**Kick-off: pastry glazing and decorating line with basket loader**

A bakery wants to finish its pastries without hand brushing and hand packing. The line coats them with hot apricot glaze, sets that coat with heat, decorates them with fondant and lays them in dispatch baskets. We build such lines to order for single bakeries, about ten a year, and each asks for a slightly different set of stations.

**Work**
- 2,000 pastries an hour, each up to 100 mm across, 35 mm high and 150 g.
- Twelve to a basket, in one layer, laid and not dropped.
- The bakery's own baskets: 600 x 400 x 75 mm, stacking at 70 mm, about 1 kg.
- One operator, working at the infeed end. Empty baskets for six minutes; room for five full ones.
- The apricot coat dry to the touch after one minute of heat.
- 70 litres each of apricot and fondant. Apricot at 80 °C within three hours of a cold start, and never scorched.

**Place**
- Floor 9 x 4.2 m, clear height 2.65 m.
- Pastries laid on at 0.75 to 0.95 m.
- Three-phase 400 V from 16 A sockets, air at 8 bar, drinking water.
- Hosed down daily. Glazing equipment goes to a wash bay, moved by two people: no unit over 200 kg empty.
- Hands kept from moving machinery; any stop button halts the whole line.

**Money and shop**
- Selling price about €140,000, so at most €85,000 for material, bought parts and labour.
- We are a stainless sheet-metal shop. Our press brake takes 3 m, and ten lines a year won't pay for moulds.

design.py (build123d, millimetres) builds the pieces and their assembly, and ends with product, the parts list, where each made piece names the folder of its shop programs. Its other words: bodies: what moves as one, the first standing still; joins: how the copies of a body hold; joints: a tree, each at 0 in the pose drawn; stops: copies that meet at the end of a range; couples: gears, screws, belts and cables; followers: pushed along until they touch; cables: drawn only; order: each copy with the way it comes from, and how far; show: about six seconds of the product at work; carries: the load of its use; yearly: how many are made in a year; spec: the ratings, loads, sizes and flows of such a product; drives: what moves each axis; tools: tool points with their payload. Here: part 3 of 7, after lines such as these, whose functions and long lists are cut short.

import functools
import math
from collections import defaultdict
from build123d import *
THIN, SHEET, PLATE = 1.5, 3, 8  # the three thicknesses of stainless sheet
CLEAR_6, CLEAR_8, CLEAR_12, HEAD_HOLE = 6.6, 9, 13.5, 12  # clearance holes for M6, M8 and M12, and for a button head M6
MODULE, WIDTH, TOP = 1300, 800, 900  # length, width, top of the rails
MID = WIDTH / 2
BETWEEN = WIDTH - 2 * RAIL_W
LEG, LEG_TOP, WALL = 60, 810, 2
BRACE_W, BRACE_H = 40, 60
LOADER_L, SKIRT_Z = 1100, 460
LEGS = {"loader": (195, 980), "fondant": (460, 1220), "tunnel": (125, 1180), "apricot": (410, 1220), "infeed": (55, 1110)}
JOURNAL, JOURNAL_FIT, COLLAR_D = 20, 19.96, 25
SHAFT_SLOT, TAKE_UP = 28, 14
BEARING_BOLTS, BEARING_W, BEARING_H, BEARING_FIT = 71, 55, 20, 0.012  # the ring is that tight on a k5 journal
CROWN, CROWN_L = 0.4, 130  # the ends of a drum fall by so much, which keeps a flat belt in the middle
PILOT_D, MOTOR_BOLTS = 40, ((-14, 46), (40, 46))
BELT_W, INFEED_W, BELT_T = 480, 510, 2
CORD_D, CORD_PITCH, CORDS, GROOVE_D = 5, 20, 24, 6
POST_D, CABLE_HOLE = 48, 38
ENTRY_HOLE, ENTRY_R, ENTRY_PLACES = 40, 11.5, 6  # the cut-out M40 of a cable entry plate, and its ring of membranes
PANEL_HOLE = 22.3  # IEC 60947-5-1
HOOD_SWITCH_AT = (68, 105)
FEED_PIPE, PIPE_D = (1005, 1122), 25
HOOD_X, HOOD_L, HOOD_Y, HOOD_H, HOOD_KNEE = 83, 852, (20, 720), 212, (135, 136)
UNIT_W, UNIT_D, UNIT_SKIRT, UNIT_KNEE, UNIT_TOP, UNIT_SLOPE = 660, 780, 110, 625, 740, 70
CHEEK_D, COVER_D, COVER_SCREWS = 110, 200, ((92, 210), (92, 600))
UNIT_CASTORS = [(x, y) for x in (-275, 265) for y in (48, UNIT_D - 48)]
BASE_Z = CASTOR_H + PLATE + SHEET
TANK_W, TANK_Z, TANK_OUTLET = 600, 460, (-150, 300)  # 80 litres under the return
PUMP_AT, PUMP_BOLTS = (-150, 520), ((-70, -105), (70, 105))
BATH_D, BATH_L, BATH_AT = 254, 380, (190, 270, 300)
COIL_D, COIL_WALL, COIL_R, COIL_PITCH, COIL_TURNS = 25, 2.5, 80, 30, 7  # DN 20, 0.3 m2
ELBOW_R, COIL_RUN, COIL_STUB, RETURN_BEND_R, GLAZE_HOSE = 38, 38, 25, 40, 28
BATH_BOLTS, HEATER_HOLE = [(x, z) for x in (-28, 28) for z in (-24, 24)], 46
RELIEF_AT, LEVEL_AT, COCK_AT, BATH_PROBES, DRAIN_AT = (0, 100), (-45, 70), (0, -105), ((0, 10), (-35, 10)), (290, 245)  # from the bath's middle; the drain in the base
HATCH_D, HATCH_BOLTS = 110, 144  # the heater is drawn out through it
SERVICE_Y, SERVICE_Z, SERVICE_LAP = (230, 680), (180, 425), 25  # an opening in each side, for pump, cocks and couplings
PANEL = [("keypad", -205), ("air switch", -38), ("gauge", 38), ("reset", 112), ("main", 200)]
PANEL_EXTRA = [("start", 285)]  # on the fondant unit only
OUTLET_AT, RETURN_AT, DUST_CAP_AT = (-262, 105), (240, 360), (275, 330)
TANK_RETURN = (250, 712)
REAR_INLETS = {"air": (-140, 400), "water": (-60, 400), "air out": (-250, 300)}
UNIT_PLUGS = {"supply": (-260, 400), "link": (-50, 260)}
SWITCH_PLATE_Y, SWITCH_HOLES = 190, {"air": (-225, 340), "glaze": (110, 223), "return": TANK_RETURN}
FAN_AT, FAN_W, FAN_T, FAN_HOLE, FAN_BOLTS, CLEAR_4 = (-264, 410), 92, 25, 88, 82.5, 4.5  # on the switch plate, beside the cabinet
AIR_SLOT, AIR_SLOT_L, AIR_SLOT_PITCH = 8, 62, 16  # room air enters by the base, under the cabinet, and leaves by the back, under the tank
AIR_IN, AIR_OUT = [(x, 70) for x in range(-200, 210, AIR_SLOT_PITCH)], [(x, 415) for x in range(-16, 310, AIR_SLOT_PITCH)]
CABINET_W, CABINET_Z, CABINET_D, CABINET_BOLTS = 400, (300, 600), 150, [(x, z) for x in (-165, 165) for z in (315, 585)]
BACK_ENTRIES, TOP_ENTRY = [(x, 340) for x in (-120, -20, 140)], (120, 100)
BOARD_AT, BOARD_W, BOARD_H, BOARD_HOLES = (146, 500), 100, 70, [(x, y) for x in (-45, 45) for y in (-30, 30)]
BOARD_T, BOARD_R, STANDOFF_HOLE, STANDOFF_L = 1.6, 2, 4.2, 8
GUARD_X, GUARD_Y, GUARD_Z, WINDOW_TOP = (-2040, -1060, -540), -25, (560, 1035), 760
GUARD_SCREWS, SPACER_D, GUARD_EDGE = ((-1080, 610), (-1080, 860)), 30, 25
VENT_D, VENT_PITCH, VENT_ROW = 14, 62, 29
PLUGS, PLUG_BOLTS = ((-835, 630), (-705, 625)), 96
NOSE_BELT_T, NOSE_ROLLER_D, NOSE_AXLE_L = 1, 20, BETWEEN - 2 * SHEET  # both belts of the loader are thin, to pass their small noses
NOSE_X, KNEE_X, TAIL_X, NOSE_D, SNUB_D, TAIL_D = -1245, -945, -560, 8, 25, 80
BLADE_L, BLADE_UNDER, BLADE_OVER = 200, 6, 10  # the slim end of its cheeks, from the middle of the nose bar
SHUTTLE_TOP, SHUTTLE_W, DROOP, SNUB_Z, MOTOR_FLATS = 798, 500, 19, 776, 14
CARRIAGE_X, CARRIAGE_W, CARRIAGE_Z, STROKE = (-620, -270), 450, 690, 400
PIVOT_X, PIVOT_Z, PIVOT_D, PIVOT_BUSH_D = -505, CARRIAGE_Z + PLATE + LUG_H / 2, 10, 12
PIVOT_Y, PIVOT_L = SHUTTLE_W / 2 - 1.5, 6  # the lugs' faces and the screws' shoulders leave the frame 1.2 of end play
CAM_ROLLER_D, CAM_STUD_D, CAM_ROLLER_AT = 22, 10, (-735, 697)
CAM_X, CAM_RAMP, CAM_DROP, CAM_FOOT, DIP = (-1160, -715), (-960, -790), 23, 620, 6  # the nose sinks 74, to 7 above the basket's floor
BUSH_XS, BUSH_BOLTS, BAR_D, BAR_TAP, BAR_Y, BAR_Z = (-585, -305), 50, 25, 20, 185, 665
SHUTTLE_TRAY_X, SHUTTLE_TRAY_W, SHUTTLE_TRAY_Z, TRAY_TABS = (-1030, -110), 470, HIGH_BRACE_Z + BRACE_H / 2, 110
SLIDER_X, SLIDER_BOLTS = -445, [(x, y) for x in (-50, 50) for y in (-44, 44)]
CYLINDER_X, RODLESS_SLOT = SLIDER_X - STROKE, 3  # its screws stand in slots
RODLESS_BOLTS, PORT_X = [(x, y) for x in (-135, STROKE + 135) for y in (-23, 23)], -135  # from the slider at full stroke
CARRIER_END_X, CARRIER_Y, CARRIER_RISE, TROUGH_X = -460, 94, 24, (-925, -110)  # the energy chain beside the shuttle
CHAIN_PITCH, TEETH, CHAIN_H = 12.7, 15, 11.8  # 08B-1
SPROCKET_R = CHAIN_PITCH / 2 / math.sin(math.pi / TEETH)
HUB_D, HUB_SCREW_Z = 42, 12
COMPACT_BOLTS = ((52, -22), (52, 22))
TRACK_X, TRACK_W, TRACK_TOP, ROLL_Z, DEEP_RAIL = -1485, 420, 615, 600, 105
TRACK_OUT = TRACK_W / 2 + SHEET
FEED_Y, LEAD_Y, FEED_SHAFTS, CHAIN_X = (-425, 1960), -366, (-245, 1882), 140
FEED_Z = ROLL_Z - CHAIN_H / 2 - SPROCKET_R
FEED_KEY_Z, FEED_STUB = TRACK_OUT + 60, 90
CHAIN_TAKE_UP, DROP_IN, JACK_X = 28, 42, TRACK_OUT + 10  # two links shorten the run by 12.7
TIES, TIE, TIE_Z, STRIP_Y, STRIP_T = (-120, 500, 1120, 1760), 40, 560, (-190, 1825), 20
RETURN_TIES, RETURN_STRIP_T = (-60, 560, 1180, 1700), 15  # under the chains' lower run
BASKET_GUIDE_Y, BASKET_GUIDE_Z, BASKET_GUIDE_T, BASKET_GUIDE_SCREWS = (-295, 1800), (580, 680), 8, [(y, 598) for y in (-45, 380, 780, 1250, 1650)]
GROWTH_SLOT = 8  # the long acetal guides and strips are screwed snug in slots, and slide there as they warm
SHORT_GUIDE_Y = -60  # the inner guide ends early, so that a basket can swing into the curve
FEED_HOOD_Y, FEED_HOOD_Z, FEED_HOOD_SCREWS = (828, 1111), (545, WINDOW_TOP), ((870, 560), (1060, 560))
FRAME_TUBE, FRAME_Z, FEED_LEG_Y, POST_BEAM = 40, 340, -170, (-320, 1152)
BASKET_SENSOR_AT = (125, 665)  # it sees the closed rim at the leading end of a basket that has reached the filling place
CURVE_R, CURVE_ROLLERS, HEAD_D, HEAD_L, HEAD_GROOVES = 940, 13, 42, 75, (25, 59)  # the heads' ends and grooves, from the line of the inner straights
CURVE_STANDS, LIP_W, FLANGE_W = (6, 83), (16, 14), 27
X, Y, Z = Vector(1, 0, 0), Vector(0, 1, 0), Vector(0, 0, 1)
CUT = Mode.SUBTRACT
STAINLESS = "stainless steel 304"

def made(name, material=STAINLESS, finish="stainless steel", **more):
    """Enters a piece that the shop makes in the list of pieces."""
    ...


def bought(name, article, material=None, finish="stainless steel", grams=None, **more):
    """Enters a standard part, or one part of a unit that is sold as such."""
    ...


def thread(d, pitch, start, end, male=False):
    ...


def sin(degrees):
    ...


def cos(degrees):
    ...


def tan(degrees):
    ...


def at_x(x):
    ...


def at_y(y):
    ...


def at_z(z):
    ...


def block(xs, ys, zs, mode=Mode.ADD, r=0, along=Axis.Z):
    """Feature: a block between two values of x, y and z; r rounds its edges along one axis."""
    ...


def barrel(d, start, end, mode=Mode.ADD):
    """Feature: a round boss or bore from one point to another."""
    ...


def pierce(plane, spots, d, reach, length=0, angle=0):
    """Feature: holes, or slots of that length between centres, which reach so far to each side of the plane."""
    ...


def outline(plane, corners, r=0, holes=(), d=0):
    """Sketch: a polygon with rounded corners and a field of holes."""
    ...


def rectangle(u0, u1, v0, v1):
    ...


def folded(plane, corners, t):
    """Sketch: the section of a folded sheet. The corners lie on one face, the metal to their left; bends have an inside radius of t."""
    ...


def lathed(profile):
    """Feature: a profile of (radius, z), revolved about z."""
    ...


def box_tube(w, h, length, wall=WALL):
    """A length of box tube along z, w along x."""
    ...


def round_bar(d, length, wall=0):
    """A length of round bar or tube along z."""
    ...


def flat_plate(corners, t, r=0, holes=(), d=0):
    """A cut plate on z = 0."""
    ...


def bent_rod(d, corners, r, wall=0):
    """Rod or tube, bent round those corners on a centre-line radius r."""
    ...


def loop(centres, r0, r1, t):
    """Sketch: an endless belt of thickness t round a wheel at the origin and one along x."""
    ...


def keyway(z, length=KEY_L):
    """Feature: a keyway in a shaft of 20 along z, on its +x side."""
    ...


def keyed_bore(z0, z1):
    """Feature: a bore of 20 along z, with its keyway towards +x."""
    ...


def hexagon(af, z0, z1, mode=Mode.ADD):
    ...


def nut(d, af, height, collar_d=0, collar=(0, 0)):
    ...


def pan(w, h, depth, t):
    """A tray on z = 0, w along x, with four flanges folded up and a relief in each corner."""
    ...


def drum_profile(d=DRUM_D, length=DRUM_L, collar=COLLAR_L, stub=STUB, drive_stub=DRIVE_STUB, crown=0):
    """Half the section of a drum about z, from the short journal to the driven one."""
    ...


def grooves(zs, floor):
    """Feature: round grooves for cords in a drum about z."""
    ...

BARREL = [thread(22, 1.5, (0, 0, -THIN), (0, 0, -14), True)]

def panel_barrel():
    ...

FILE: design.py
@bought("Hood key", "coded actuator for the safety switch, stainless, to 105 C, on a weld-on foot", STAINLESS, grams=50)
def make_hood_key():
    with BuildPart() as key:
        block((-12, HOOD_X - HOOD_SWITCH_AT[0]), (-18, 18), (15, 28), r=2, along=Axis.X)
    return key.part


# ---------------------------------------------------------------- Pump units

def panel_plane(x):
    """On the sloping panel, y up the slope."""
    return Plane(origin=(x, UNIT_SLOPE / 2, (UNIT_KNEE + UNIT_TOP) / 2), x_dir=X, z_dir=(0, UNIT_KNEE - UNIT_TOP, UNIT_SLOPE))


def unit_cover(devices):
    with BuildPart() as cover:
        extrude(folded(at_x(THIN - UNIT_W / 2), [(COVER_D, UNIT_TOP), (UNIT_SLOPE, UNIT_TOP), (0, UNIT_KNEE), (0, UNIT_SKIRT)], THIN), amount=UNIT_W - 2 * THIN, dir=X)
        pierce(panel_plane(0), [(x, 0) for _, x in devices], PANEL_HOLE, SHEET)
        pierce(at_z(UNIT_TOP), [OUTLET_AT], PANEL_HOLE, SHEET)
        pierce(at_y(0), [RETURN_AT], PANEL_HOLE, SHEET)
    return cover.part


@made("Apricot cover")
def make_apricot_cover():
    return unit_cover(PANEL)


@made("Fondant cover")
def make_fondant_cover():
    return unit_cover(PANEL + PANEL_EXTRA)


@made("Cover cheek")
def make_cover_cheek():
    return flat_plate([(0, UNIT_SKIRT), (CHEEK_D, UNIT_SKIRT), (CHEEK_D, UNIT_TOP), (UNIT_SLOPE, UNIT_TOP), (0, UNIT_KNEE)], THIN, 3, COVER_SCREWS, CLEAR_8)


@made("Unit side")
def make_unit_side():
    with BuildPart() as side:
        add(flat_plate(rectangle(UNIT_SLOPE + 5, UNIT_D, UNIT_SKIRT, UNIT_TOP - THIN), THIN, 1, COVER_SCREWS, CLEAR_8))
        block(SERVICE_Y, SERVICE_Z, (0, THIN), CUT, 15)
        pierce(at_z(0), service_screws(), CLEAR_6, SHEET)
    return side.part


def service_screws():
    return [(y, z) for y in (SERVICE_Y[0] - SERVICE_LAP / 2, SERVICE_Y[1] + SERVICE_LAP / 2) for z in SERVICE_Z]


@made("Side hatch")
def make_side_hatch():
    (y0, y1), (z0, z1), lap = SERVICE_Y, SERVICE_Z, SERVICE_LAP
    return flat_plate(rectangle(y0 - lap, y1 + lap, z0 - lap, z1 + lap), THIN, 10, service_screws(), CLEAR_6)


UNIT_IN = UNIT_W / 2 - 2 * THIN  # half the room between the sides


@made("Unit back")
def make_unit_back():
    with BuildPart() as back:
        add(flat_plate(rectangle(-UNIT_IN, UNIT_IN, UNIT_SKIRT, UNIT_TOP - THIN), THIN, 1, REAR_INLETS.values(), PANEL_HOLE))
        pierce(at_z(0), [BATH_AT[::2]], HATCH_D, SHEET)
        pierce(at_z(0), UNIT_PLUGS.values(), CABLE_HOLE, SHEET)
        pierce(at_z(0), hatch_screws() + unit_plug_screws(), CLEAR_6, SHEET)
        pierce(at_z(0), AIR_OUT, AIR_SLOT, SHEET, AIR_SLOT_L, 90)
    return back.part


def hatch_screws():
    return [(BATH_AT[0] + u, BATH_AT[2]) for u in (-HATCH_BOLTS / 2, HATCH_BOLTS / 2)]


def unit_plug_screws():
    return [(x, z + v) for x, z in UNIT_PLUGS.values() for v in (-PLUG_BOLTS / 2, PLUG_BOLTS / 2)]


@made("Hatch")
def make_hatch():
    x, _, z = BATH_AT
    return flat_plate(rectangle(x - 85, x + 85, z - 65, z + 65), THIN, 10, hatch_screws(), CLEAR_6)

@made("Unit base")
def make_unit_base():
    with BuildPart() as base:
        extrude(folded(at_x(-UNIT_IN), [(UNIT_D - THIN, UNIT_SKIRT + 4), (UNIT_D - THIN, BASE_Z), (2, BASE_Z), (2, UNIT_SKIRT + 4)], SHEET), amount=2 * UNIT_IN, dir=X)
        pierce(at_z(BASE_Z), UNIT_CASTORS, CLEAR_12, 2 * SHEET)
        pierce(at_z(BASE_Z), [(PUMP_AT[0] + x, PUMP_AT[1] + y) for x, y in PUMP_BOLTS], CLEAR_6, 2 * SHEET)
        pierce(at_z(BASE_Z), [DRAIN_AT], CABLE_HOLE, 2 * SHEET)
        pierce(at_z(BASE_Z), AIR_IN, AIR_SLOT, 2 * SHEET, AIR_SLOT_L, 90)
    return base.part


def fan_screws(x=0, z=0):
    return [(x + u * FAN_BOLTS / 2, z + v * FAN_BOLTS / 2) for u in (-1, 1) for v in (-1, 1)]


@bought("Fan", "axial fan 92 x 25, 24 V 3 W, 80 m3/h, IP68", "PBT-GF30", "black plastic", 120)
def make_fan():
    """It draws room air past the cabinet and blows it on past pump and valves, towards -z."""
    half = FAN_W / 2
    with BuildPart() as fan:
        add(flat_plate(rectangle(-half, half, -half, half), FAN_T, 4, fan_screws(), CLEAR_4))
        pierce(at_z(0), [(0, 0)], FAN_HOLE, FAN_T)
        barrel(36, (0, 0, 0), (0, 0, FAN_T - 2))  # motor
        block((-half, half), (-2, 2), (0, 3))  # its struts
        block((-2, 2), (-half, half), (0, 3))
    return fan.part


@bought("Fan screw", "ISO7045 M4x35", STAINLESS)
def make_fan_screw():
    with BuildPart() as screw:
        lathed([(0, -35), (2, -35), (2, 0), (4, 0), (4, 2), (2.6, 3.1), (0, 3.1)])
    return screw.part


@bought("Fan nut", "ISO10511 M4", STAINLESS)
def make_fan_nut():
    return nut(4, 7, 3.2, 6.6, (3, 5))


@made("Switch plate")
def make_switch_plate():
    """It carries the switch cabinet, and parts it from tank, pump and bath"""
    with BuildPart() as plate:
        add(flat_plate(rectangle(-UNIT_IN, UNIT_IN, BASE_Z, UNIT_TOP - 2 * THIN), THIN, 1, SWITCH_HOLES.values(), CABLE_HOLE))
        pierce(at_z(0), BACK_ENTRIES, ENTRY_HOLE + 10, SHEET)
        pierce(at_z(0), [FAN_AT], FAN_HOLE, SHEET)
        pierce(at_z(0), fan_screws(*FAN_AT), CLEAR_4, SHEET)
        pierce(at_z(0), CABINET_BOLTS, CLEAR_6, SHEET)
    return plate.part


LID_Z, LID_SCREWS = CABINET_D - THIN, [(side * (CABINET_W / 2 - 9), z) for side in (-1, 1) for z in (CABINET_Z[0] + 9, CABINET_Z[1] - 9)]


def board_holes():
    return [(BOARD_AT[0] + x, BOARD_AT[1] + y) for x, y in BOARD_HOLES]


@bought("Switch cabinet", "terminal box 400 x 300 x 150, stainless, IP66, with sealing washers, pierced to order", STAINLESS, grams=3900, threads=[thread(6, 1, (x, y, LID_Z), (x, y, LID_Z - 10)) for x, y in LID_SCREWS])
def make_switch_cabinet():
    """Its back on z = 0. It shuts the unit's electrics off from glaze, steam and wash water"""
    half, (low, high) = CABINET_W / 2, CABINET_Z
    with BuildPart() as cabinet:
        block((-half, half), CABINET_Z, (0, LID_Z))
        block((THIN - half, half - THIN), (low + THIN, high - THIN), (THIN, LID_Z), CUT)
        for x, y in LID_SCREWS:
            block((x - 9, x + 9), (y - 9, y + 9), (LID_Z - 12, LID_Z))
        pierce(at_z(LID_Z), LID_SCREWS, 6, 10)
        pierce(at_z(0), BACK_ENTRIES, ENTRY_HOLE, SHEET)
        pierce(at_y(high), [(TOP_ENTRY[0], SWITCH_PLATE_Y - TOP_ENTRY[1])], ENTRY_HOLE, SHEET)
        pierce(at_z(0), CABINET_BOLTS, CLEAR_6, SHEET)
        pierce(at_z(0), board_holes(), STANDOFF_HOLE, SHEET)
    return cabinet.part


@bought("Cabinet lid", "lid with foamed-in gasket for the terminal box 400 x 300, stainless", STAINLESS, grams=1450)
def make_cabinet_lid():
    return flat_plate(rectangle(-CABINET_W / 2, CABINET_W / 2, *CABINET_Z), THIN, 2, LID_SCREWS, CLEAR_6)


TANK_Y = (COVER_D + 1, UNIT_D - THIN)


@made("Tank")
def make_tank():
    rim, w, z = UNIT_W / 2 - THIN, TANK_W / 2, UNIT_TOP - THIN
    with BuildPart() as tank:
        extrude(folded(at_y(TANK_Y[0]), [(-rim, z), (-w, z), (-w, TANK_Z), (w, TANK_Z), (w, z), (rim, z)], THIN), amount=TANK_Y[1] - TANK_Y[0], dir=Y)
        pierce(at_z(TANK_Z), [TANK_OUTLET], 21, SHEET)
    return tank.part


@made("Tank end")
def make_tank_end():
    return flat_plate(rectangle(THIN - TANK_W / 2, TANK_W / 2 - THIN, TANK_Z + THIN, UNIT_TOP), THIN, THIN, [TANK_RETURN], CABLE_HOLE)


@made("Tank back")
def make_tank_back():
    return flat_plate(rectangle(THIN - TANK_W / 2, TANK_W / 2 - THIN, TANK_Z + THIN, UNIT_TOP), THIN, THIN)


@made("Tank ledge")
def make_tank_ledge():
    return flat_plate(rectangle(TANK_W / 2 + SHEET - UNIT_IN, 0, TANK_Y[0] + 5, TANK_Y[1] - 5), PLATE, 1)  # the tank's rim lies on it


@made("Tank outlet")
def make_tank_outlet():
    return round_bar(PIPE_D, 30, WALL)


COCK_L = 70


@bought("Tank cock", "weld-on ball valve DN 20 with quick coupling, stainless", STAINLESS, "bright steel", 480)
def make_tank_cock():
    """It hangs from z = 0. Shut and uncoupled, it lets the tank lift out; it also drains it. It is drawn open"""
    with BuildPart() as cock:
        lathed([(10, 0), (PIPE_D / 2, 0), (PIPE_D / 2, -6), (22, -10), (22, -38), (16, -42), (16, -COCK_L), (10, -COCK_L)])
        barrel(10, (-20, 0, -24), (-34, 0, -24))
        block((-37, -34), (-8, 8), (-95, -14), r=4, along=Axis.X)  # lever
    return cock.part


def field(us, vs, pitch, row):
    """The middles of staggered holes within those bounds."""
    rows, count = int((vs[1] - vs[0]) / row) + 1, int((us[1] - us[0]) / pitch) + 1
    u0, v0 = (us[0] + us[1] - (count - 1) * pitch) / 2, (vs[0] + vs[1] - (rows - 1) * row) / 2
    return [(u0 + (i + k % 2 / 2) * pitch, v0 + k * row) for k in range(rows) for i in range(count - k % 2)]


@made("Strainer")
def make_strainer():
    """It stands over the outlet and lifts out"""
    with BuildPart() as strainer:
        add(pan(160, 160, 30, THIN))
        pierce(at_z(0), field((-60, 60), (-60, 60), 20, 17), 5.5, SHEET)
    return strainer.part


@bought("Pump", "air-driven double-diaphragm pump DN 20, stainless, PTFE diaphragms, 8 bar, 50 l/min, with quick couplings", STAINLESS, grams=17000)
def make_pump():
    with BuildPart() as pump:
        block((-110, 110), (-120, 120), (0, 6), r=10)
        block((-45, 45), (-60, 60), (100, 210), r=10)  # air valve
        for side in (-1, 1):
            for d, a, b in ((150, 40, 62), (190, 62, 82), (150, 82, 104)):  # diaphragm chamber
                barrel(d, (side * a, 0, 155), (side * b, 0, 155))
            barrel(44, (side * 90, 0, 4), (side * 90, 0, 290))  # ball checks
        for z in (35, 275):  # suction and delivery
            barrel(34, (-90, 0, z), (90, 0, z))
            barrel(32, (0, -70, z), (0, 0, z))
        pierce(at_z(3), PUMP_BOLTS, CLEAR_6, 4)
    return pump.part


@made("Bath shell")
def make_bath_shell():
    return round_bar(BATH_D, BATH_L, WALL)


def bath_end(holes):
    """An end of the water bath, which is also its foot; y up"""
    with BuildPart() as end:
        extrude(outline(Plane.XY, rectangle(-BATH_D / 2 - 8, BATH_D / 2 + 8, BASE_Z - BATH_AT[2], BATH_D / 2 + 8), 5), amount=PLATE)
        for spots, d in holes:
            pierce(at_z(0), spots, d, 2 * PLATE)
    return end.part


COIL_L = COIL_TURNS * COIL_PITCH
COIL_LEG = COIL_RUN + ELBOW_R + 1  # how far each elbow's leg stands beside the coil's end
ELBOW_L = (BATH_L - COIL_L) / 2 + PLATE + COIL_STUB


@made("Bath front")
def make_bath_front():
    return bath_end([([(-COIL_R, -COIL_LEG)], COIL_D + 0.3), ([RELIEF_AT, LEVEL_AT, COCK_AT], 12), (BATH_PROBES, 8)])  # tapped M12 and M8


@made("Bath rear")
def make_bath_rear():
    return bath_end([([(-COIL_R, COIL_LEG)], COIL_D + 0.3), ([(0, 0)], HEATER_HOLE)])


@made("Heater pad")
def make_heater_pad():
    """Seal welded on the bath's end, round its rim and its bore, so that no thread reaches the water"""
    with BuildPart() as pad:
        add(flat_plate(rectangle(-42, 42, -38, 38), PLATE, 6, BATH_BOLTS, 6))  # tapped M6
        pierce(at_z(0), [(0, 0)], HEATER_HOLE, 2 * PLATE)
    return pad.part


@made("Product tube")
def make_product_tube():
    """The glaze runs through this coil in the water bath, round the heater"""
    def section(z):
        with BuildSketch(at_y(0)) as ring:
            with Locations((COIL_R, z)):
                Circle(COIL_D / 2)
                Circle(COIL_D / 2 - COIL_WALL, mode=CUT)
        return ring.sketch

    with BuildPart() as tube:
        extrude(section(0), amount=COIL_RUN, dir=-Y)
        for z in range(0, COIL_L, COIL_PITCH):
            sweep(section(z), Wire(Edge.make_helix(COIL_PITCH, COIL_PITCH, COIL_R, (0, 0, z))), is_frenet=True)
        extrude(section(COIL_L), amount=COIL_RUN, dir=Y)
    return tube.part


@bought("Coil elbow", "weld elbow 25 x 2.5, 90 degrees, radius 38, one long leg, stainless", STAINLESS, grams=195)
def make_coil_elbow():
    return bent_rod(COIL_D, [(0, 0, 0), (0, COIL_LEG - COIL_RUN, 0), (0, COIL_LEG - COIL_RUN, ELBOW_L)], ELBOW_R, COIL_WALL)


@bought("Return bend", "weld bend 25 x 2.5, 180 degrees, radius 40, stainless", STAINLESS, grams=175)
def make_return_bend():
    with BuildPart() as bend:
        with BuildSketch(at_y(0)):
            with Locations((RETURN_BEND_R, 0)):
                Circle(COIL_D / 2)
                Circle(COIL_D / 2 - COIL_WALL, mode=CUT)
        revolve(axis=Axis.Z, revolution_arc=180)
    return bend.part


@bought("Bath heater", "flange immersion heater 400 V 9000 W, with gasket and thermal cut-out", STAINLESS, grams=1400)
def make_bath_heater():
    with BuildPart() as heater:
        block((-38, 38), (-34, 34), (0, 5), r=6)
        barrel(44, (0, 0, 0), (0, 0, 36))
        for k in range(6):
            barrel(8.5, (16 * cos(60 * k), 16 * sin(60 * k), 1), (16 * cos(60 * k), 16 * sin(60 * k), -340))
        pierce(at_z(0), BATH_BOLTS, CLEAR_6, 6)
    return heater.part


BATH_THREAD, PORT_Z = [thread(12, 1.75, (0, 0, 0), (0, 0, -PLATE), True)], BATH_AT[1] - DRAIN_AT[1]


def bath_fitting(length, stem=0, port=0):
    """A body that is screwed into the bath's front, with a stem in the water or a hose tail along x"""
    with BuildPart() as body:
        lathed([(0, -PLATE), (6, -PLATE), (6, 0), (9, 0), (9, length - 6), (6, length), (0, length)])
        hexagon(19, 0, 8)
        if stem:
            barrel(8, (0, 0, 0), (0, 0, -stem))
        if port:
            barrel(10, (0, 0, PORT_Z), (port, 0, PORT_Z))
    return body.part


@bought("Relief valve", "relief and venting valve 1.5 bar, stainless, M12, with hose tail", STAINLESS, grams=90, threads=BATH_THREAD)
def make_relief_valve():
    return bath_fitting(40, port=18)


@bought("Level switch", "conductive level switch 24 V, stainless, M12", STAINLESS, grams=60, threads=BATH_THREAD)
def make_level_switch():
    return bath_fitting(24, stem=30)


@bought("Bath cock", "filling and drain cock, stainless, M12, with hose tail", STAINLESS, grams=110, threads=BATH_THREAD)
def make_bath_cock():
    return bath_fitting(45, port=-18)


@bought("Bath probe", "temperature probe Pt100, stainless, M8", STAINLESS, grams=25, threads=[thread(8, 1.25, (0, 0, 0), (0, 0, -8), True)])
def make_bath_probe():
    with BuildPart() as probe:
        lathed([(0, -35), (2, -35), (2, -8), (4, -8), (4, 24), (0, 24)])
        hexagon(13, 0, 6)
    return probe.part


def through_wall(xs, ys, zs):
    """A body inside the housing whose inlet passes through the back"""
    with BuildPart() as body:
        panel_barrel()
        barrel(30, (0, 0, 0), (0, 0, 14))
        block(xs, ys, zs, r=6, along=Axis.Y)
        barrel(13, (0, 0, -34), (0, 0, 0))
    return body.part


@bought("Air unit", "air filter, regulator and oiler, 8 bar, with vent valve 24 V, bulkhead inlet M22 x 1.5", "aluminium", "grey paint", 900, threads=BARREL)
def make_air_unit():
    return through_wall((-45, 45), (-110, 50), (10, 58))


@bought("Dosing valve", "twin water solenoid valve 24 V 8 W with check valves and pressure reducer 1 bar, stainless, bulkhead inlet M22 x 1.5", STAINLESS, grams=450, threads=BARREL)
def make_dosing_valve():
    return through_wall((-18, 18), (-18, 55), (10, 60))


@bought("Air outlet", "3/2 solenoid valve 24 V 2 W, 8 bar, bulkhead quick coupling M22 x 1.5", "aluminium", "grey paint", 300, threads=BARREL)
def make_air_outlet():
    return through_wall((-18, 18), (-18, 55), (10, 60))


@bought("Blanking plug", "blanking plug M22 x 1.5, stainless", STAINLESS, grams=50, threads=BARREL)
def make_blanking_plug():
    with BuildPart() as plug:
        hexagon(27, 0, 5)
        panel_barrel()
    return plug.part


def hose_elbow(rise, run):
    with BuildPart() as elbow:
        add(bent_rod(20, [(0, 0, -26), (0, 0, rise), (run, 0, rise)], 16))
        panel_barrel()
        hexagon(30, 0, 9)
        barrel(32, (run - 62, 0, rise), (run - 36, 0, rise))  # quick coupling
        barrel(29, (run - 32, 0, rise), (run, 0, rise))  # crimped ferrule
    return elbow.part


@bought("Outlet elbow", "bulkhead elbow DN 20 with a quick coupling at each end, stainless", STAINLESS, "bright steel", 380, threads=BARREL)
def make_outlet_elbow():
    return hose_elbow(38, 130)


@bought("Return port", "bulkhead DN 20 with a quick coupling at each end, stainless", STAINLESS, "bright steel", 220, threads=BARREL)
def make_return_port():
    with BuildPart() as port:
        lathed([(0, -26), (10, -26), (10, -14), (11, -14), (11, 0), (17, 0), (17, 8), (12, 10), (12, 20), (16, 20), (16, 58), (0, 58)])
    return port.part


@bought("Dust cap", "dust cap for a quick coupling DN 20, stainless, on a ball chain with a weld-on eye", STAINLESS, "bright steel", 130)
def make_dust_cap():
    """It shuts the return port while the hose is on the curtain box. Its eye stands on the wall y = 0, and the chain hangs plumb."""
    out = 24
    with BuildPart() as hanging:
        lathed([(0, 0), (1, 0), (1, -72), (5, -72), (5, -80), (16, -84), (19, -90), (19, -108), (22, -110), (22, -124), (16.2, -124), (16.2, -92), (0, -92)])
        with Locations(*((0, 0, -z) for z in range(10, 70, 8))):
            Sphere(3)
    with BuildPart() as cap:
        barrel(8, (0, 0, 0), (0, -out - 4, 0))
        with Locations((0, -out, 0)):
            add(hanging.part)
    return cap.part


KEYPAD = "soft-touch keypad with display, IP69K, 22 mm fixing"


@bought("Keypad", KEYPAD, "PC", "#e4e8ec plastic", 140, threads=BARREL)
def make_keypad():
    with BuildPart() as pad:
        block((-88, 88), (-52, 52), (0, 4), r=4)
        block((-70, -5), (-12, 10), (3, 4), CUT)
        for x, y in ((x, y) for x in (22, 44, 66) for y in (-24, 0, 24)):
            block((x - 8, x + 8), (y - 8, y + 8), (4, 4.5))
        panel_barrel()
    return pad.part


@bought("Display", KEYPAD, "glass", "#4a5a2a plastic", 10)
def make_display():
    with BuildPart() as display:
        block((-70, -5), (-12, 10), (3, 3.8))
    return display.part


@bought("Air switch", "pneumatic on-off toggle valve, 22 mm fixing", "brass", "chrome", 80, threads=BARREL)
def make_air_switch():
    with BuildPart() as switch:
        block((-15, 15), (-26, 26), (0, 8), r=12)
        barrel(8, (0, 0, 4), (0, 12, 32))
        panel_barrel()
    return switch.part


@bought("Pressure gauge", "pressure regulator with gauge 0 to 10 bar, square bezel 66, 22 mm fixing", "PA6", "#2a2c2e plastic", 160, threads=BARREL)
def make_pressure_gauge():
    with BuildPart() as gauge:
        block((-33, 33), (-38, 38), (0, 10), r=10)
        barrel(48, (0, 0, 8), (0, 0, 26))
        barrel(40, (0, 0, 24), (0, 0, 27), CUT)
        panel_barrel()
    return gauge.part


@made("Panel board", "FR4", "green plastic")
def make_panel_board():
    """It sends the keypad's commands and set temperature to the controllers"""
    return flat_plate(rectangle(-BOARD_W / 2, BOARD_W / 2, -BOARD_H / 2, BOARD_H / 2), BOARD_T, BOARD_R, BOARD_HOLES, 3.2)


@bought("Standoff", "STANDOFF M3x8", STAINLESS)
def make_standoff():
    return round_bar(STANDOFF_HOLE, STANDOFF_L, (STANDOFF_HOLE - 3) / 2)


@bought("Board screw", "ISO7045 M3x6", STAINLESS)
def make_board_screw():
    with BuildPart() as screw:
        lathed([(0, -6), (1.5, -6), (1.5, 0), (2.8, 0), (2.8, 1.6), (1.8, 2.4), (0, 2.4)])
    return screw.part


# ---------------------------------------------------------------- Guard

GUARD_W = WIDTH - 2 * GUARD_Y


def vents(us, vs):
    return field(us, vs, VENT_PITCH, VENT_ROW)


@made("Guard side")
def make_guard_side():
    (left, right, _), (low, top) = GUARD_X, GUARD_Z
    a, b = TRACK_X - TRACK_OUT - 5, TRACK_X + TRACK_OUT + 5
    holes = [(x, z) for x, z in vents((left + 50, right - 55), (low + 30, top - 35)) if z > WINDOW_TOP + 30 or not a - 45 < x < b + 30]
    with BuildPart() as side:
        add(flat_plate([(left, low), (a, low), (a, WINDOW_TOP), (b, WINDOW_TOP), (b, low), (right, low), (right, top), (left, top)], THIN, 3, holes, VENT_D))
        pierce(at_z(0), GUARD_SCREWS, CLEAR_6, SHEET)
    return side.part


@made("Guard edge")
def make_guard_edge():
    return flat_plate(rectangle(GUARD_X[0], GUARD_X[0] + GUARD_EDGE, *GUARD_Z), THIN, 3)


@made("Guard top")
def make_guard_top():
    (left, right, _), (low, top), half = GUARD_X, GUARD_Z, GUARD_W / 2 - THIN
    with BuildPart() as part:
        extrude(folded(at_y(-half), [(right, top), (left, top), (left, low)], THIN), amount=2 * half, dir=Y)
        pierce(at_z(top), vents((left + 50, right - 55), (60 - half, half - 60)), VENT_D, SHEET)
        pierce(at_x(left), vents((60 - half, half - 60), (low + 30, top - 35)), VENT_D, SHEET)
    return part.part


@made("Guard cover")
def make_guard_cover():
    (_, left, right), top, half = GUARD_X, GUARD_Z[1], GUARD_W / 2
    with BuildPart() as part:
        extrude(folded(at_x(left), [(half, TOP), (half, top), (-half, top), (-half, TOP)], THIN), amount=right - left - THIN, dir=X)
        pierce(at_z(top), vents((left + 40, right - 40), (60 - half, half - 60)), VENT_D, SHEET)
        pierce(at_y(0), vents((left + 40, right - 40), (TOP + 28, top - 36)), VENT_D, GUARD_W)
    return part.part


@made("Guard mouth")
def make_guard_mouth():
    top, half, inner = GUARD_Z[1], GUARD_W / 2, BETWEEN / 2
    holes = [(side * y, z) for side in (-1, 1) for y, z in vents((inner + 35, half - 35), (TOP + 28, top - 36))]
    return flat_plate([(-half, TOP), (-inner, TOP), (-inner, top - 35), (inner, top - 35), (inner, TOP), (half, TOP), (half, top), (-half, top)], THIN, 3, holes, VENT_D)


@made("Guard spacer")
def make_guard_spacer():
    with BuildPart() as spacer:
        add(round_bar(SPACER_D, -GUARD_Y - THIN))
        pierce(at_z(0), [(0, 0)], 6, -GUARD_Y)  # tapped M6
    return spacer.part


@bought("Plug", "rectangular plug and socket, 10 poles, 400 V 16 A, IP65, surface housing, with coding pins", "aluminium", "light grey paint", 380)
def make_plug():
    """Those for supply, for motors and for signals are coded differently, so that none goes into another's socket."""
    with BuildPart() as plug:
        block((-23, 23), (-PLUG_BOLTS / 2 - 8, PLUG_BOLTS / 2 + 8), (0, 5), r=5)
        block((-26, 26), (-40, 40), (0, 30), r=5)
        block((-22, 22), (-37, 37), (30, 85), r=7)
        block((-30, 30), (-12, 12), (18, 48), r=3)  # locking lever
        barrel(28, (0, -60, 62), (0, 0, 62))
        pierce(at_z(0), [(0, -PLUG_BOLTS / 2), (0, PLUG_BOLTS / 2)], CLEAR_6, 6)
    return plug.part


@bought("Hybrid plug", "rectangular plug and socket, 8 poles, 400 V 16 A, and 24 signal poles, IP65, surface housing", "aluminium", "light grey paint", 380)
def make_hybrid_plug():
    """The same housing, with an insert for the loader's supply, stop chain and sensors."""
    with BuildPart() as plug:
        add(make_plug())
    return plug.part


# ---------------------------------------------------------------- Shuttle: its front lies under the guard

# The belt droops from its knee to the nose, and the whole frame dips about its pivot as its rollers run down two cams.
# So the knife-edge nose follows the near rim down into the basket. Of three rows of pastries, 100 across at a pitch of 105, two leave it 17 above the floor;
# the last leaves it at 46, its leading edge then 27 above the floor.
NOSE_Z, TAIL_Z = SHUTTLE_TOP - (KNEE_X - NOSE_X) * tan(DROOP) - NOSE_D / 2 / cos(DROOP), SHUTTLE_TOP - TAIL_D / 2
CHEEK_OUT = SHUTTLE_W / 2 + SHEET


def from_nose(along, over):
    """The x and z of a point so far up the droop from the middle of the nose bar, and so far over it."""
    return NOSE_X + along * cos(DROOP) - over * sin(DROOP), NOSE_Z + along * sin(DROOP) + over * cos(DROOP)


@made("Shuttle cheek")
def make_shuttle_cheek():
    (cam_x, cam_z), web, rear = CAM_ROLLER_AT, SNUB_D / 2 + 1.5, PIVOT_X + 18
    corners = [from_nose(-NOSE_D + 1, BLADE_OVER), from_nose(-NOSE_D + 1, -BLADE_UNDER), from_nose(BLADE_L, -BLADE_UNDER), (KNEE_X, SNUB_Z - web), (KNEE_X + 40, SNUB_Z - web),
               (cam_x - 16, cam_z - 15), (cam_x + 16, cam_z - 15), (rear, PIVOT_Z - 18), (rear, SHUTTLE_TOP), (KNEE_X, SHUTTLE_TOP), from_nose(BLADE_L / 2, BLADE_OVER)]
    with BuildPart() as cheek:
        add(flat_plate(corners, SHEET, 6, [(KNEE_X, SNUB_Z)], CLEAR_8))
        block((TAIL_X - 16, rear), (TAIL_Z - MOTOR_FLATS / 2, TAIL_Z + MOTOR_FLATS / 2 + 0.3), (0, SHEET), CUT)  # it takes the drum motor's torque, and the take-up
        pierce(at_z(0), [(PIVOT_X, PIVOT_Z)], PIVOT_BUSH_D, 2 * SHEET)  # reamed
        pierce(at_z(0), [CAM_ROLLER_AT], CAM_STUD_D, 2 * SHEET)  # reamed
    return cheek.part


@made("Shuttle bed")
def make_shuttle_bed():
    r, rear = NOSE_D / 2, TAIL_X - TAIL_D / 2 - 10
    front = from_nose(math.sqrt(r ** 2 - (r - THIN) ** 2), r)  # its edge meets the nose bar
    corners = [(rear, SHUTTLE_TOP - 20), (rear, SHUTTLE_TOP), (KNEE_X, SHUTTLE_TOP), front]
    with BuildPart() as part:
        extrude(folded(at_y(-SHUTTLE_W / 2), corners, THIN), amount=SHUTTLE_W, dir=Y)
    return part.part


@made("Nose bar")
def make_nose_bar():
    return round_bar(NOSE_D, SHUTTLE_W)  # the knife edge that the belt slides round; its seam is ground flush


@made("Cam plate")
def make_cam_plate():
    top = CAM_ROLLER_AT[1] - CAM_ROLLER_D / 2
    return flat_plate([(CAM_X[0], CAM_FOOT), (CAM_X[1], CAM_FOOT), (CAM_X[1], top), (CAM_RAMP[1], top), (CAM_RAMP[0], top - CAM_DROP), (CAM_X[0], top - CAM_DROP)], PLATE, 15)


CAM_ROLLER = "stud-type cam roller KR 22, stainless, sealed, polymer tyre, stud M10 x 1"


@bought("Cam stud", CAM_ROLLER, "stainless steel 420", "bright steel", 20, threads=[thread(10, 1, (0, 0, -SHEET), (0, 0, -11), True)])
def make_cam_stud():
    """Its shoulder on z = 0."""
    with BuildPart() as stud:
        lathed([(0, -11), (5, -11), (5, 0), (8, 0), (8, 1), (5, 1), (5, 13), (8, 13), (8, 14), (0, 14)])
    return stud.part


@bought("Cam roller", CAM_ROLLER, "PA6", "white plastic", 15)
def make_cam_roller():
    with BuildPart() as ring:
        lathed(rectangle(5.05, CAM_ROLLER_D / 2, 1.1, 12.9))
    return ring.part


@bought("Cam nut", "thin lock nut M10 x 1, stainless", STAINLESS, grams=7, threads=[thread(10, 1, (0, 0, 0), (0, 0, 6))])
def make_cam_nut():
    return nut(10, 16, 6)


@bought("Pivot bush", "flanged polymer bush 10 x 12 x 4", "acetal (POM)", "#d8c890 plastic", 1)
def make_pivot_bush():
    bore, r = PIVOT_D / 2 + 0.04, PIVOT_BUSH_D / 2 + 0.03
    with BuildPart() as bush:
        lathed([(bore, -0.9), (9, -0.9), (9, 0), (r, 0), (r, SHEET), (bore, SHEET)])
    return bush.part


@bought("Pivot screw", "shoulder screw 10 x 6, M8, stainless", STAINLESS, grams=15, threads=[thread(8, 1.25, (0, 0, 0), (0, 0, -PLATE), True)])
def make_pivot_screw():
    """The end of its shoulder on z = 0."""
    with BuildPart() as screw:
        lathed([(0, -PLATE), (4, -PLATE), (4, 0), (PIVOT_D / 2, 0), (PIVOT_D / 2, PIVOT_L), (8, PIVOT_L), (8, PIVOT_L + 7), (0, PIVOT_L + 7)])
        hexagon(5, PIVOT_L + 3, PIVOT_L + 7, CUT)
    return screw.part


@made("Cable trough")
def make_cable_trough():
    with BuildPart() as trough:
        extrude(folded(at_x(TROUGH_X[0]), [(-22, 16), (-22, 0), (22, 0), (22, 16)], THIN), amount=TROUGH_X[1] - TROUGH_X[0], dir=X)
    return trough.part


@bought("Chain end", "weld-on end bracket of an energy chain 26 x 16, radius 60, with strain relief", STAINLESS, "black plastic", 40)
def make_chain_end():
    with BuildPart() as end:
        block((-15, 15), (-13, 13), (0, 18), r=2)
    return end.part


@made("Chain riser")
def make_chain_riser():
    return flat_plate(rectangle(-15, 15, 0, CARRIER_RISE), PLATE, 1)  # it holds the chain's runs two radii apart


def bush_spots():
    return [(x, side * BAR_Y) for x in BUSH_XS for side in (-1, 1)]


@made("Carriage plate")
def make_carriage_plate():
    holes = [(x, y + v) for x, y in bush_spots() for v in (-BUSH_BOLTS / 2, BUSH_BOLTS / 2)] + [(SLIDER_X + x, y) for x, y in SLIDER_BOLTS]
    with BuildPart() as plate:
        add(flat_plate(rectangle(*CARRIAGE_X, -CARRIAGE_W / 2, CARRIAGE_W / 2), PLATE, 3))
        block((PIVOT_X - 15, PIVOT_X + 15), (-PIVOT_Y, PIVOT_Y), (0, PLATE), r=2)  # ears for the pivots
        block((CARRIER_END_X - 15, CARRIER_END_X + 15), (CARRIER_Y - MID - 15, -CARRIAGE_W / 2 + 3), (0, PLATE), r=2)  # arm for the energy chain
        pierce(at_z(0), holes, 6, 2 * PLATE)  # tapped M6
    return plate.part


RODLESS = "rodless air cylinder 40 x 400, cushioned, both ports at one end, 754 N at 6 bar, with floating mount, displacement encoder and two reed switches"
SLIDER_TOP, SLIDER_FLANGE = CARRIAGE_Z - SHUTTLE_TRAY_Z - SHEET, 5


@bought("Shuttle cylinder", RODLESS, "aluminium", "anodised aluminium", 3900, threads=[thread(6, 1, (x, y, 0), (x, y, 14)) for x, y in RODLESS_BOLTS])
def make_shuttle_cylinder():
    with BuildPart() as body:
        block((-120, STROKE + 120), (-29, 29), (0, 62), r=2, along=Axis.X)
        for x in (-150, STROKE + 120):  # end caps
            block((x, x + 30), (-31, 31), (0, 64), r=1, along=Axis.X)
        barrel(40, (-120, 0, 32), (STROKE + 120, 0, 32), CUT)
        block((-65, STROKE + 65), (-5, 5), (32, 64), CUT)
        pierce(at_z(0), RODLESS_BOLTS, 6, 14)
    return body.part


@bought("Shuttle slider", RODLESS, "aluminium", "anodised aluminium", 1050)
def make_shuttle_slider():
    with BuildPart() as slider:
        barrel(39.9, (-120, 0, 32), (120, 0, 32))  # piston
        block((-60, 60), (-4.9, 4.9), (40, 70))
        block((-70, 70), (-28, 28), (66, 72))
        block((-20, 20), (-14, 14), (72, 80))  # tongue
    return slider.part


@bought("Shuttle driver", RODLESS, STAINLESS, grams=650)
def make_shuttle_driver():
    """Its jaws take the slider's tongue along the stroke only, and float by 2 across it: the bars alone guide the carriage."""
    with BuildPart() as driver:
        block((-62, 62), (-55, 55), (SLIDER_TOP - SLIDER_FLANGE, SLIDER_TOP), r=5)
        block((-36, 36), (-22, 22), (74, SLIDER_TOP))
        block((-20.02, 20.02), (-16, 16), (74, SLIDER_TOP - SLIDER_FLANGE), CUT)
        pierce(at_z(SLIDER_TOP), SLIDER_BOLTS, CLEAR_6, 10)
    return driver.part


@bought("Guide bush", "housed polymer linear bush, shaft 25, 2 x 6.6 at 50", "aluminium", "anodised aluminium", 380)
def make_guide_bush():
    """A plain bearing: its polymer liner slides dry on the soft stainless bar."""
    with BuildPart() as bush:
        block((-30, 30), (-34, 34), (-25, 25), r=3, along=Axis.X)
        barrel(BAR_D + 0.16, (-30, 0, 0), (30, 0, 0), CUT)
        pierce(at_z(0), [(0, -BUSH_BOLTS / 2), (0, BUSH_BOLTS / 2)], CLEAR_6, 26)
    return bush.part


BAR_L = SHUTTLE_TRAY_X[1] - SHUTTLE_TRAY_X[0] - 2 * SHEET


def chamfered_bar(d, z0, z1):
    """Feature: a shaft along z with a lead-in of 1 at each end."""
    lathed([(0, z0), (d / 2 - 1, z0), (d / 2, z0 + 1), (d / 2, z1 - 1), (d / 2 - 1, z1), (0, z1)])


def tapped_bar(d, length, tap, depth, chamfered=False):
    with BuildPart() as bar:
        chamfered_bar(d, 0, length) if chamfered else barrel(d, (0, 0, 0), (0, 0, length))
        barrel(tap, (0, 0, 0), (0, 0, depth), CUT)
        barrel(tap, (0, 0, length), (0, 0, length - depth), CUT)
    return bar.part


@made("Guide bar")
def make_guide_bar():
    return tapped_bar(BAR_D, BAR_L, 8, BAR_TAP, chamfered=True)


@made("Shuttle tray")
def make_shuttle_tray():
    middle = sum(SHUTTLE_TRAY_X) / 2
    with BuildPart() as tray:
        add(pan(BAR_L + 2 * SHEET, SHUTTLE_TRAY_W, BAR_Z - SHUTTLE_TRAY_Z + 20, SHEET))
        pierce(at_x(0), [(side * BAR_Y, BAR_Z - SHUTTLE_TRAY_Z) for side in (-1, 1)], CLEAR_8, BAR_L)
        pierce(at_z(0), [(CYLINDER_X + PORT_X - middle, 0)], 26, 2 * SHEET)  # for the air hoses
        pierce(at_z(0), [(CYLINDER_X + x - middle, y) for x, y in RODLESS_BOLTS], CLEAR_6, 2 * SHEET, RODLESS_SLOT)
        pierce(at_z(0), [(x - middle, y) for x, y in tray_tabs()], CLEAR_6, 2 * SHEET)
    return tray.part


def tray_tabs():
    left, right = (x - LOADER_L for x in LEGS["loader"])
    return [(x, side * TRAY_TABS) for x in (left + BRACE_W / 2 + 15, right - BRACE_W / 2 - 15) for side in (-1, 1)]


def axle_threads(length, tap=8, pitch=1.25):
    return [thread(tap, pitch, (0, 0, side * length / 2), (0, 0, side * (length / 2 - 16))) for side in (-1, 1)]


def dead_axle(d, length, core, tap=8):
    """The fixed part of a roller: tapped ends, and a shoulder inside the shell."""
    with BuildPart() as axle:
        with Locations((0, 0, -length / 2)):
            add(tapped_bar(d, length, tap, 16))
        barrel(core, (0, 0, 30 - length / 2), (0, 0, length / 2 - 30))
    return axle.part


def roller_shell(d, length, bore, core, room, crown=0):
    half = [(core / 2 + 0.1, room / 2 + 0.1), (bore / 2 + 0.05, room / 2 + 0.1), (bore / 2 + 0.05, length / 2), (d / 2 - crown - 1, length / 2), (d / 2 - crown, length / 2 - 1), *[(d / 2, length / 2 - CROWN_L)] * bool(crown)]
    with BuildPart() as shell:
        lathed([*half, *((r, -z) for r, z in half[::-1])])
    return shell.part


NOSE = "conveyor roller 20 x 526, stainless, ball bearings, axle tapped M6"
SNUB = "conveyor roller 25 x 492, stainless, ball bearings, axle tapped M8"
DRUM_MOTOR = "drum motor 80 x 492, crowned, rubber-lagged, stainless, IP69K, 400 V 0.12 kW, 0.42 m/s, 9 N m, with encoder; shaft ends 20 with flats of 14, cable through one"


@bought("Nose axle", NOSE, STAINLESS, grams=450, threads=axle_threads(NOSE_AXLE_L, 6, 1))
def make_nose_axle():
    return dead_axle(12, NOSE_AXLE_L, 15, 6)


@bought("Nose roller", NOSE, STAINLESS, grams=470)
def make_nose_roller():
    return roller_shell(NOSE_ROLLER_D, NOSE_AXLE_L - 8, 12, 15, NOSE_AXLE_L - 60)


@bought("Snub axle", SNUB, STAINLESS, grams=500, threads=axle_threads(SHUTTLE_W))
def make_snub_axle():
    return dead_axle(14, SHUTTLE_W, 18)


@bought("Snub roller", SNUB, STAINLESS, grams=480)
def make_snub_roller():
    return roller_shell(SNUB_D, SHUTTLE_W - 8, 14, 18, SHUTTLE_W - 60)


MOTOR_END = CHEEK_OUT + 20


@bought("Drum motor stator", DRUM_MOTOR, STAINLESS, grams=3800)
def make_drum_motor_stator():
    with BuildPart() as stator:
        barrel(JOURNAL, (0, 0, -MOTOR_END), (0, 0, MOTOR_END))
        barrel(72, (0, 0, 30 - SHUTTLE_W / 2), (0, 0, SHUTTLE_W / 2 - 30))
        for side in (-1, 1):
            for flat in (-1, 1):
                block((-JOURNAL, JOURNAL), (flat * MOTOR_FLATS / 2, flat * JOURNAL), (side * (SHUTTLE_W / 2 - 0.2), side * MOTOR_END), CUT)
        barrel(9, (0, 0, -MOTOR_END), (0, 0, 4 - MOTOR_END), CUT)  # the cable's way in
    return stator.part


@bought("Drum motor shell", DRUM_MOTOR, STAINLESS, grams=3200)
def make_drum_motor_shell():
    return roller_shell(TAIL_D, SHUTTLE_W - 8, JOURNAL, 72, SHUTTLE_W - 60, CROWN)

def wrapped(wheels, t):
    """Sketch: an endless belt of thickness t, clockwise round wheels (middle, radius of its inner face); one that presses on it from outside has a negative radius."""
    normals = [math.degrees(math.atan2((b - a).Y, (b - a).X) + math.acos((r - q) / (b - a).length)) for (a, r), (b, q) in zip(wheels, [*wheels[1:], wheels[0]])]
    with BuildSketch() as band:
        for extra, mode in ((t, Mode.ADD), (0, CUT)):
            arcs = []
            for (middle, r), on_at, off_at in zip(wheels, [normals[-1], *normals], normals):
                turn = (off_at - on_at) % 360 - 360 * (r > 0)
                arcs.append([middle + X.rotate(Axis.Z, on_at + share * turn) * (r + extra) for share in (0, 0.5, 1)])
            with BuildLine():
                for arc, following in zip(arcs, [*arcs[1:], arcs[0]]):
                    ThreePointArc(*arc)
                    Line(arc[-1], following[0])
            make_face(mode=mode)
    return band.face()


@bought("Shuttle belt", "polyurethane conveyor belt 480 x 1 for knife edges, matt grip face, fabric core, food grade, spliced in place, 1550 long", "TPU", "#5a68d0 plastic", 880)
def make_shuttle_belt():
    """Its jack screws stretch it by 0.1%, which is 0.8 of their 12 of travel, and steer it."""
    knee = Vector(KNEE_X + 2 * THIN * tan(DROOP / 2), SHUTTLE_TOP - 2 * THIN)
    wheels = [(Vector(NOSE_X, NOSE_Z), NOSE_D / 2), (knee, 2 * THIN), (Vector(TAIL_X, TAIL_Z), TAIL_D / 2), (Vector(KNEE_X, SNUB_Z), -SNUB_D / 2 - NOSE_BELT_T)]
    with BuildPart() as belt:
        extrude(wrapped(wheels, NOSE_BELT_T), amount=BELT_W / 2, both=True)
    return belt.part


COMPACT = "compact worm gear motor 400 V three-phase 0.09 kW with encoder, 15:1, 93 rpm, 7 N m, IP66, hollow shaft 20"


@bought("Compact motor", COMPACT, "aluminium", "#d4d4d0 paint", 1700)
def make_compact_motor():
    """Flange on z = 0, motor along -y."""
    with BuildPart() as case:
        block((-34, 62), (-34, 34), (0, 6), r=6)
        barrel(PILOT_D, (0, 0, 0), (0, 0, -2.5))
        barrel(52, (0, 0, 0), (0, 0, 66))
        block((-42, 42), (-48, 55), (65, 128), r=8)
        barrel(56, (0, 0, 127), (0, 0, 131))
        barrel(84, (0, -47, 97), (0, -68, 97))
        block((-54, 54), (-75, -62), (43, 151), r=26, along=Axis.Y)  # the motor's flange
        for x in (-31, 31):  # screws of the side cover
            for y in (-35, 42):
                barrel(9, (x, y, 127), (x, y, 131))
        barrel(12, (-41, -22, 97), (-44, -22, 97))  # oil plug
        barrel(32, (0, 0, -3), (0, 0, 132), CUT)
        barrel(62, (0, 0, 85), (0, 0, 109), CUT)
        pierce(at_z(3), COMPACT_BOLTS, CLEAR_6, 4)
    return case.part


@bought("Compact motor stator", COMPACT, "aluminium", "#6c6c6a paint", 2600)
def make_compact_motor_stator():
    """The ribbed housing with its tie bolts, end shield, encoder cover and terminal box."""
    axis = Plane(origin=(0, -75, 97), x_dir=X, z_dir=-Y)
    with BuildPart() as stator:
        with BuildSketch(axis):
            Circle(46)
            with PolarLocations(49, 24, 7.5):
                Rectangle(12, 4)
            with PolarLocations(54, 4, 45):
                SlotOverall(20, 13)
        extrude(amount=91)
        block((-54, 54), (-182, -166), (43, 151), r=26, along=Axis.Y)
        barrel(92, (0, -182, 97), (0, -208, 97))
        fillet(stator.edges().sort_by(Axis.Y)[0], 8)
        block((-36, 36), (-160, -80), (20, 58), r=6)
        block((-38, 38), (-162, -78), (12, 20), r=8)  # its lid
    return stator.part


@bought("Compact motor shaft", COMPACT, "steel C45", "blackened steel", 600)
def make_compact_motor_shaft():
    with BuildPart() as shaft:
        barrel(31.9, (0, 0, 2), (0, 0, 134))
        barrel(60, (0, 0, 85.1), (0, 0, 108.9))  # worm wheel
        keyed_bore(0, 120)
    return shaft.part


def sprocket_teeth():
    """Feature: the toothed rim of an 08B-1 sprocket about z, on a shoulder for the chain's plates."""
    with BuildSketch() as rim:
        Circle(SPROCKET_R + 3)
        with PolarLocations(SPROCKET_R + 0.5, TEETH):
            Circle(4.6, mode=CUT)
    extrude(rim.sketch, amount=3.6, both=True)
    barrel(2 * SPROCKET_R - CHAIN_H, (0, 0, -7), (0, 0, 7))


@bought("Sprocket", "sprocket 08B-1, 15 teeth, stainless, bore 20, keyway 6, tapped M6", STAINLESS, grams=330, threads=[thread(6, 1, (-HUB_D / 2, 0, HUB_SCREW_Z), (-JOURNAL / 2, 0, HUB_SCREW_Z))])
def make_sprocket():
    with BuildPart() as wheel:
        sprocket_teeth()
        barrel(HUB_D, (0, 0, -15), (0, 0, 18))
        keyed_bore(-15, 18)
        barrel(6, (0, 0, HUB_SCREW_Z), (-HUB_D, 0, HUB_SCREW_Z), CUT)
    return wheel.part


def chain(centres):
    """Roller chain 08B-1: two bands of plates, with the rollers of the straight runs between them"""
    r = SPROCKET_R - CHAIN_H / 2
    with BuildPart() as part:
        for z in (-6.9, 3.9):
            extrude(at_z(z) * loop(centres, r, r, CHAIN_H), amount=3, dir=Z)
        with Locations((centres / 2, 0)):
            with GridLocations(CHAIN_PITCH, 2 * SPROCKET_R, int((centres - 50) / CHAIN_PITCH), 2):
                Cylinder(4.25, 9)
    return part.part


@bought("Feed chain", "roller chain 08B-1, stainless, 350 pitches", STAINLESS, "grey steel", 3100)
def make_feed_chain():
    return chain(FEED_SHAFTS[1] - FEED_SHAFTS[0])


def keyed_shaft(z0, z1, keys):
    with BuildPart() as shaft:
        chamfered_bar(JOURNAL, z0, z1)
        for z in keys:
            keyway(z)
    return shaft.part


# ---------------------------------------------------------------- Basket feed

LEAD_Z = ROLL_Z - HEAD_D / 2
RAIL_FOOT = TRACK_TOP - DEEP_RAIL


def feed_rail(side):
    """side: 1 on the right, where the motors are, -1 on the left."""
    corners, web = [(side * (TRACK_W / 2 - FLANGE_W), RAIL_FOOT), (side * TRACK_OUT, RAIL_FOOT), (side * TRACK_OUT, TRACK_TOP)], at_x(side * TRACK_OUT)
    with BuildPart() as part:
        extrude(folded(at_y(FEED_Y[0]), corners[::side], SHEET), amount=FEED_Y[1] - FEED_Y[0], dir=Y)
        fixed = BASKET_GUIDE_SCREWS[len(BASKET_GUIDE_SCREWS) // 2]  # the middle screw places the guide
        pierce(web, [fixed], CLEAR_6, SHEET + 1)
        pierce(web, [spot for spot in BASKET_GUIDE_SCREWS if spot != fixed], CLEAR_6, SHEET + 1, GROWTH_SLOT)
        pierce(web, FEED_HOOD_SCREWS, CLEAR_6, SHEET + 1)
        for y, z in ((LEAD_Y, LEAD_Z), (FEED_SHAFTS[1], FEED_Z)):
            pierce(web, [(y, z + 40)], PILOT_D + 0.4 if side > 0 else SHAFT_SLOT, SHEET + 1, 80, 90)  # the shafts drop in from above
            pierce(web, [(y + u, z + v) for u, v in (COMPACT_BOLTS if side > 0 else ((-BEARING_BOLTS / 2, 0), (BEARING_BOLTS / 2, 0)))], CLEAR_6, SHEET + 1)
        tail, slack = FEED_SHAFTS[0], CHAIN_TAKE_UP / 2  # the tail shaft drops in ahead of its place and slides back
        pierce(web, [(tail - DROP_IN, FEED_Z + 40)], SHAFT_SLOT, SHEET + 1, 80, 90)
        pierce(web, [(tail + (slack - DROP_IN) / 2, FEED_Z)], SHAFT_SLOT, SHEET + 1, DROP_IN + slack)
        pierce(web, [(tail, FEED_Z + v) for v in (-BEARING_BOLTS / 2, BEARING_BOLTS / 2)], CLEAR_6, SHEET + 1, CHAIN_TAKE_UP)
    return part.part


@made("Left feed rail")
def make_left_feed_rail():
    return feed_rail(-1)


@made("Right feed rail")
def make_right_feed_rail():
    return feed_rail(1)


@made("Feed tie")
def make_feed_tie():
    with BuildPart() as tie:
        add(flat_plate(rectangle(-TRACK_W / 2, TRACK_W / 2, -TIE / 2, TIE / 2), PLATE, 1))
        pierce(at_z(0), [(-CHAIN_X, 0), (CHAIN_X, 0)], CLEAR_6, 2 * PLATE, GROWTH_SLOT, 90)
    return tie.part


@made("Wear strip", "acetal (POM)", "#e6dfc8 plastic")
def make_wear_strip():
    return flat_plate(rectangle(-15, 15, *STRIP_Y), STRIP_T, 2, [(0, y) for y in TIES], 6)  # tapped M6


@made("Return strip", "acetal (POM)", "#e6dfc8 plastic")
def make_return_strip():
    return flat_plate(rectangle(-15, 15, *STRIP_Y), RETURN_STRIP_T, 2, [(0, y) for y in RETURN_TIES], 6)  # tapped M6


@made("Nip guard")
def make_nip_guard():
    """One stands 8 beside each side of a chain where it runs onto its tail sprocket, and keeps fingers out"""
    nose = FEED_SHAFTS[0] - DROP_IN + HUB_D / 2 + 4
    with BuildPart() as guard:
        add(flat_plate(rectangle(nose, TIES[0] + TIE / 2, RAIL_FOOT + 12, ROLL_Z - 2), SHEET, 3))
        pierce(at_z(0), [(FEED_SHAFTS[0], FEED_Z)], HUB_D + 4, 2 * SHEET, CHAIN_TAKE_UP)
        block((TIES[0] - TIE / 2, TIES[0] + TIE / 2), (TIE_Z - 0.3, TIE_Z + PLATE), (0, SHEET), CUT)
    return guard.part


@made("Basket guide", "acetal (POM)", "#2c2c2e plastic")
def make_basket_guide():
    """On the outside of the curve. It is stepped over the tail bearing's screw."""
    (front, rear), (low, top), step = BASKET_GUIDE_Y, BASKET_GUIDE_Z, FEED_SHAFTS[0] + CHAIN_TAKE_UP
    return flat_plate([(front, ROLL_Z + 8), (step, ROLL_Z + 8), (step, low), (rear, low), (rear, top), (front, top)], BASKET_GUIDE_T, 5, BASKET_GUIDE_SCREWS, CLEAR_6)


@made("Short basket guide", "acetal (POM)", "#2c2c2e plastic")
def make_short_basket_guide():
    with BuildPart() as guide:
        add(flat_plate(rectangle(SHORT_GUIDE_Y, BASKET_GUIDE_Y[1], *BASKET_GUIDE_Z), BASKET_GUIDE_T, 5, BASKET_GUIDE_SCREWS, CLEAR_6))
        pierce(at_z(0), [BASKET_SENSOR_AT], 16, 2 * BASKET_GUIDE_T)  # the sensor looks through
    return guide.part


@made("Sensor post")
def make_sensor_post():
    return flat_plate(rectangle(-12, 12, TRACK_TOP - 30 - BASKET_SENSOR_AT[1], 12), PLATE, 2, [(0, 0)], 8)  # tapped M8 x 1


@made("Centring wedge")
def make_centring_wedge():
    """It steers a sinking basket from the tower's width to that of the guides"""
    face, back, top = TRACK_W / 2 - BASKET_GUIDE_T, TRACK_W / 2 + 0.5, BASKET_GUIDE_Z[1] + 1
    return flat_plate([(back, TRACK_TOP), (TRACK_OUT, TRACK_TOP), (TRACK_OUT, TRACK_TOP - 30), (back + 15, TRACK_TOP - 30), (back + 15, top + 80), (TRACK_OUT + 2, top + 80), (face, top + 10), (face, top), (back, top)], PLATE, 0.5)


@made("Feed drive shaft")
def make_feed_drive_shaft():
    return keyed_shaft(-TRACK_OUT - 30, TRACK_OUT + FEED_STUB, (-CHAIN_X, CHAIN_X, FEED_KEY_Z))


@made("Feed tail shaft")
def make_feed_tail_shaft():
    return keyed_shaft(-TRACK_OUT - 30, TRACK_OUT + 30, (-CHAIN_X, CHAIN_X))


def lead_profile():
    return drum_profile(HEAD_D, TRACK_W - 8, drive_stub=FEED_STUB)


LEAD_GROOVE_Z = TRACK_W / 2 - HEAD_GROOVES[0]


@made("Lead roller")
def make_lead_roller():
    with BuildPart() as roller:
        lathed(lead_profile())
        grooves([LEAD_GROOVE_Z], HEAD_D / 2 - CORD_D)
        keyway(FEED_KEY_Z)
    return roller.part


def frame_tube(length):
    return box_tube(FRAME_TUBE, FRAME_TUBE, length)


@bought("Tube plug", "ribbed plug for box tube 40 x 40 x 2", "HDPE", "grey plastic", 8)
def make_tube_plug():
    half = FRAME_TUBE / 2
    with BuildPart() as plug:
        block((-half, half), (-half, half), (0, 3), r=2 * WALL)
        block((WALL - half, half - WALL), (WALL - half, half - WALL), (-12, 0), r=WALL)
    return plug.part
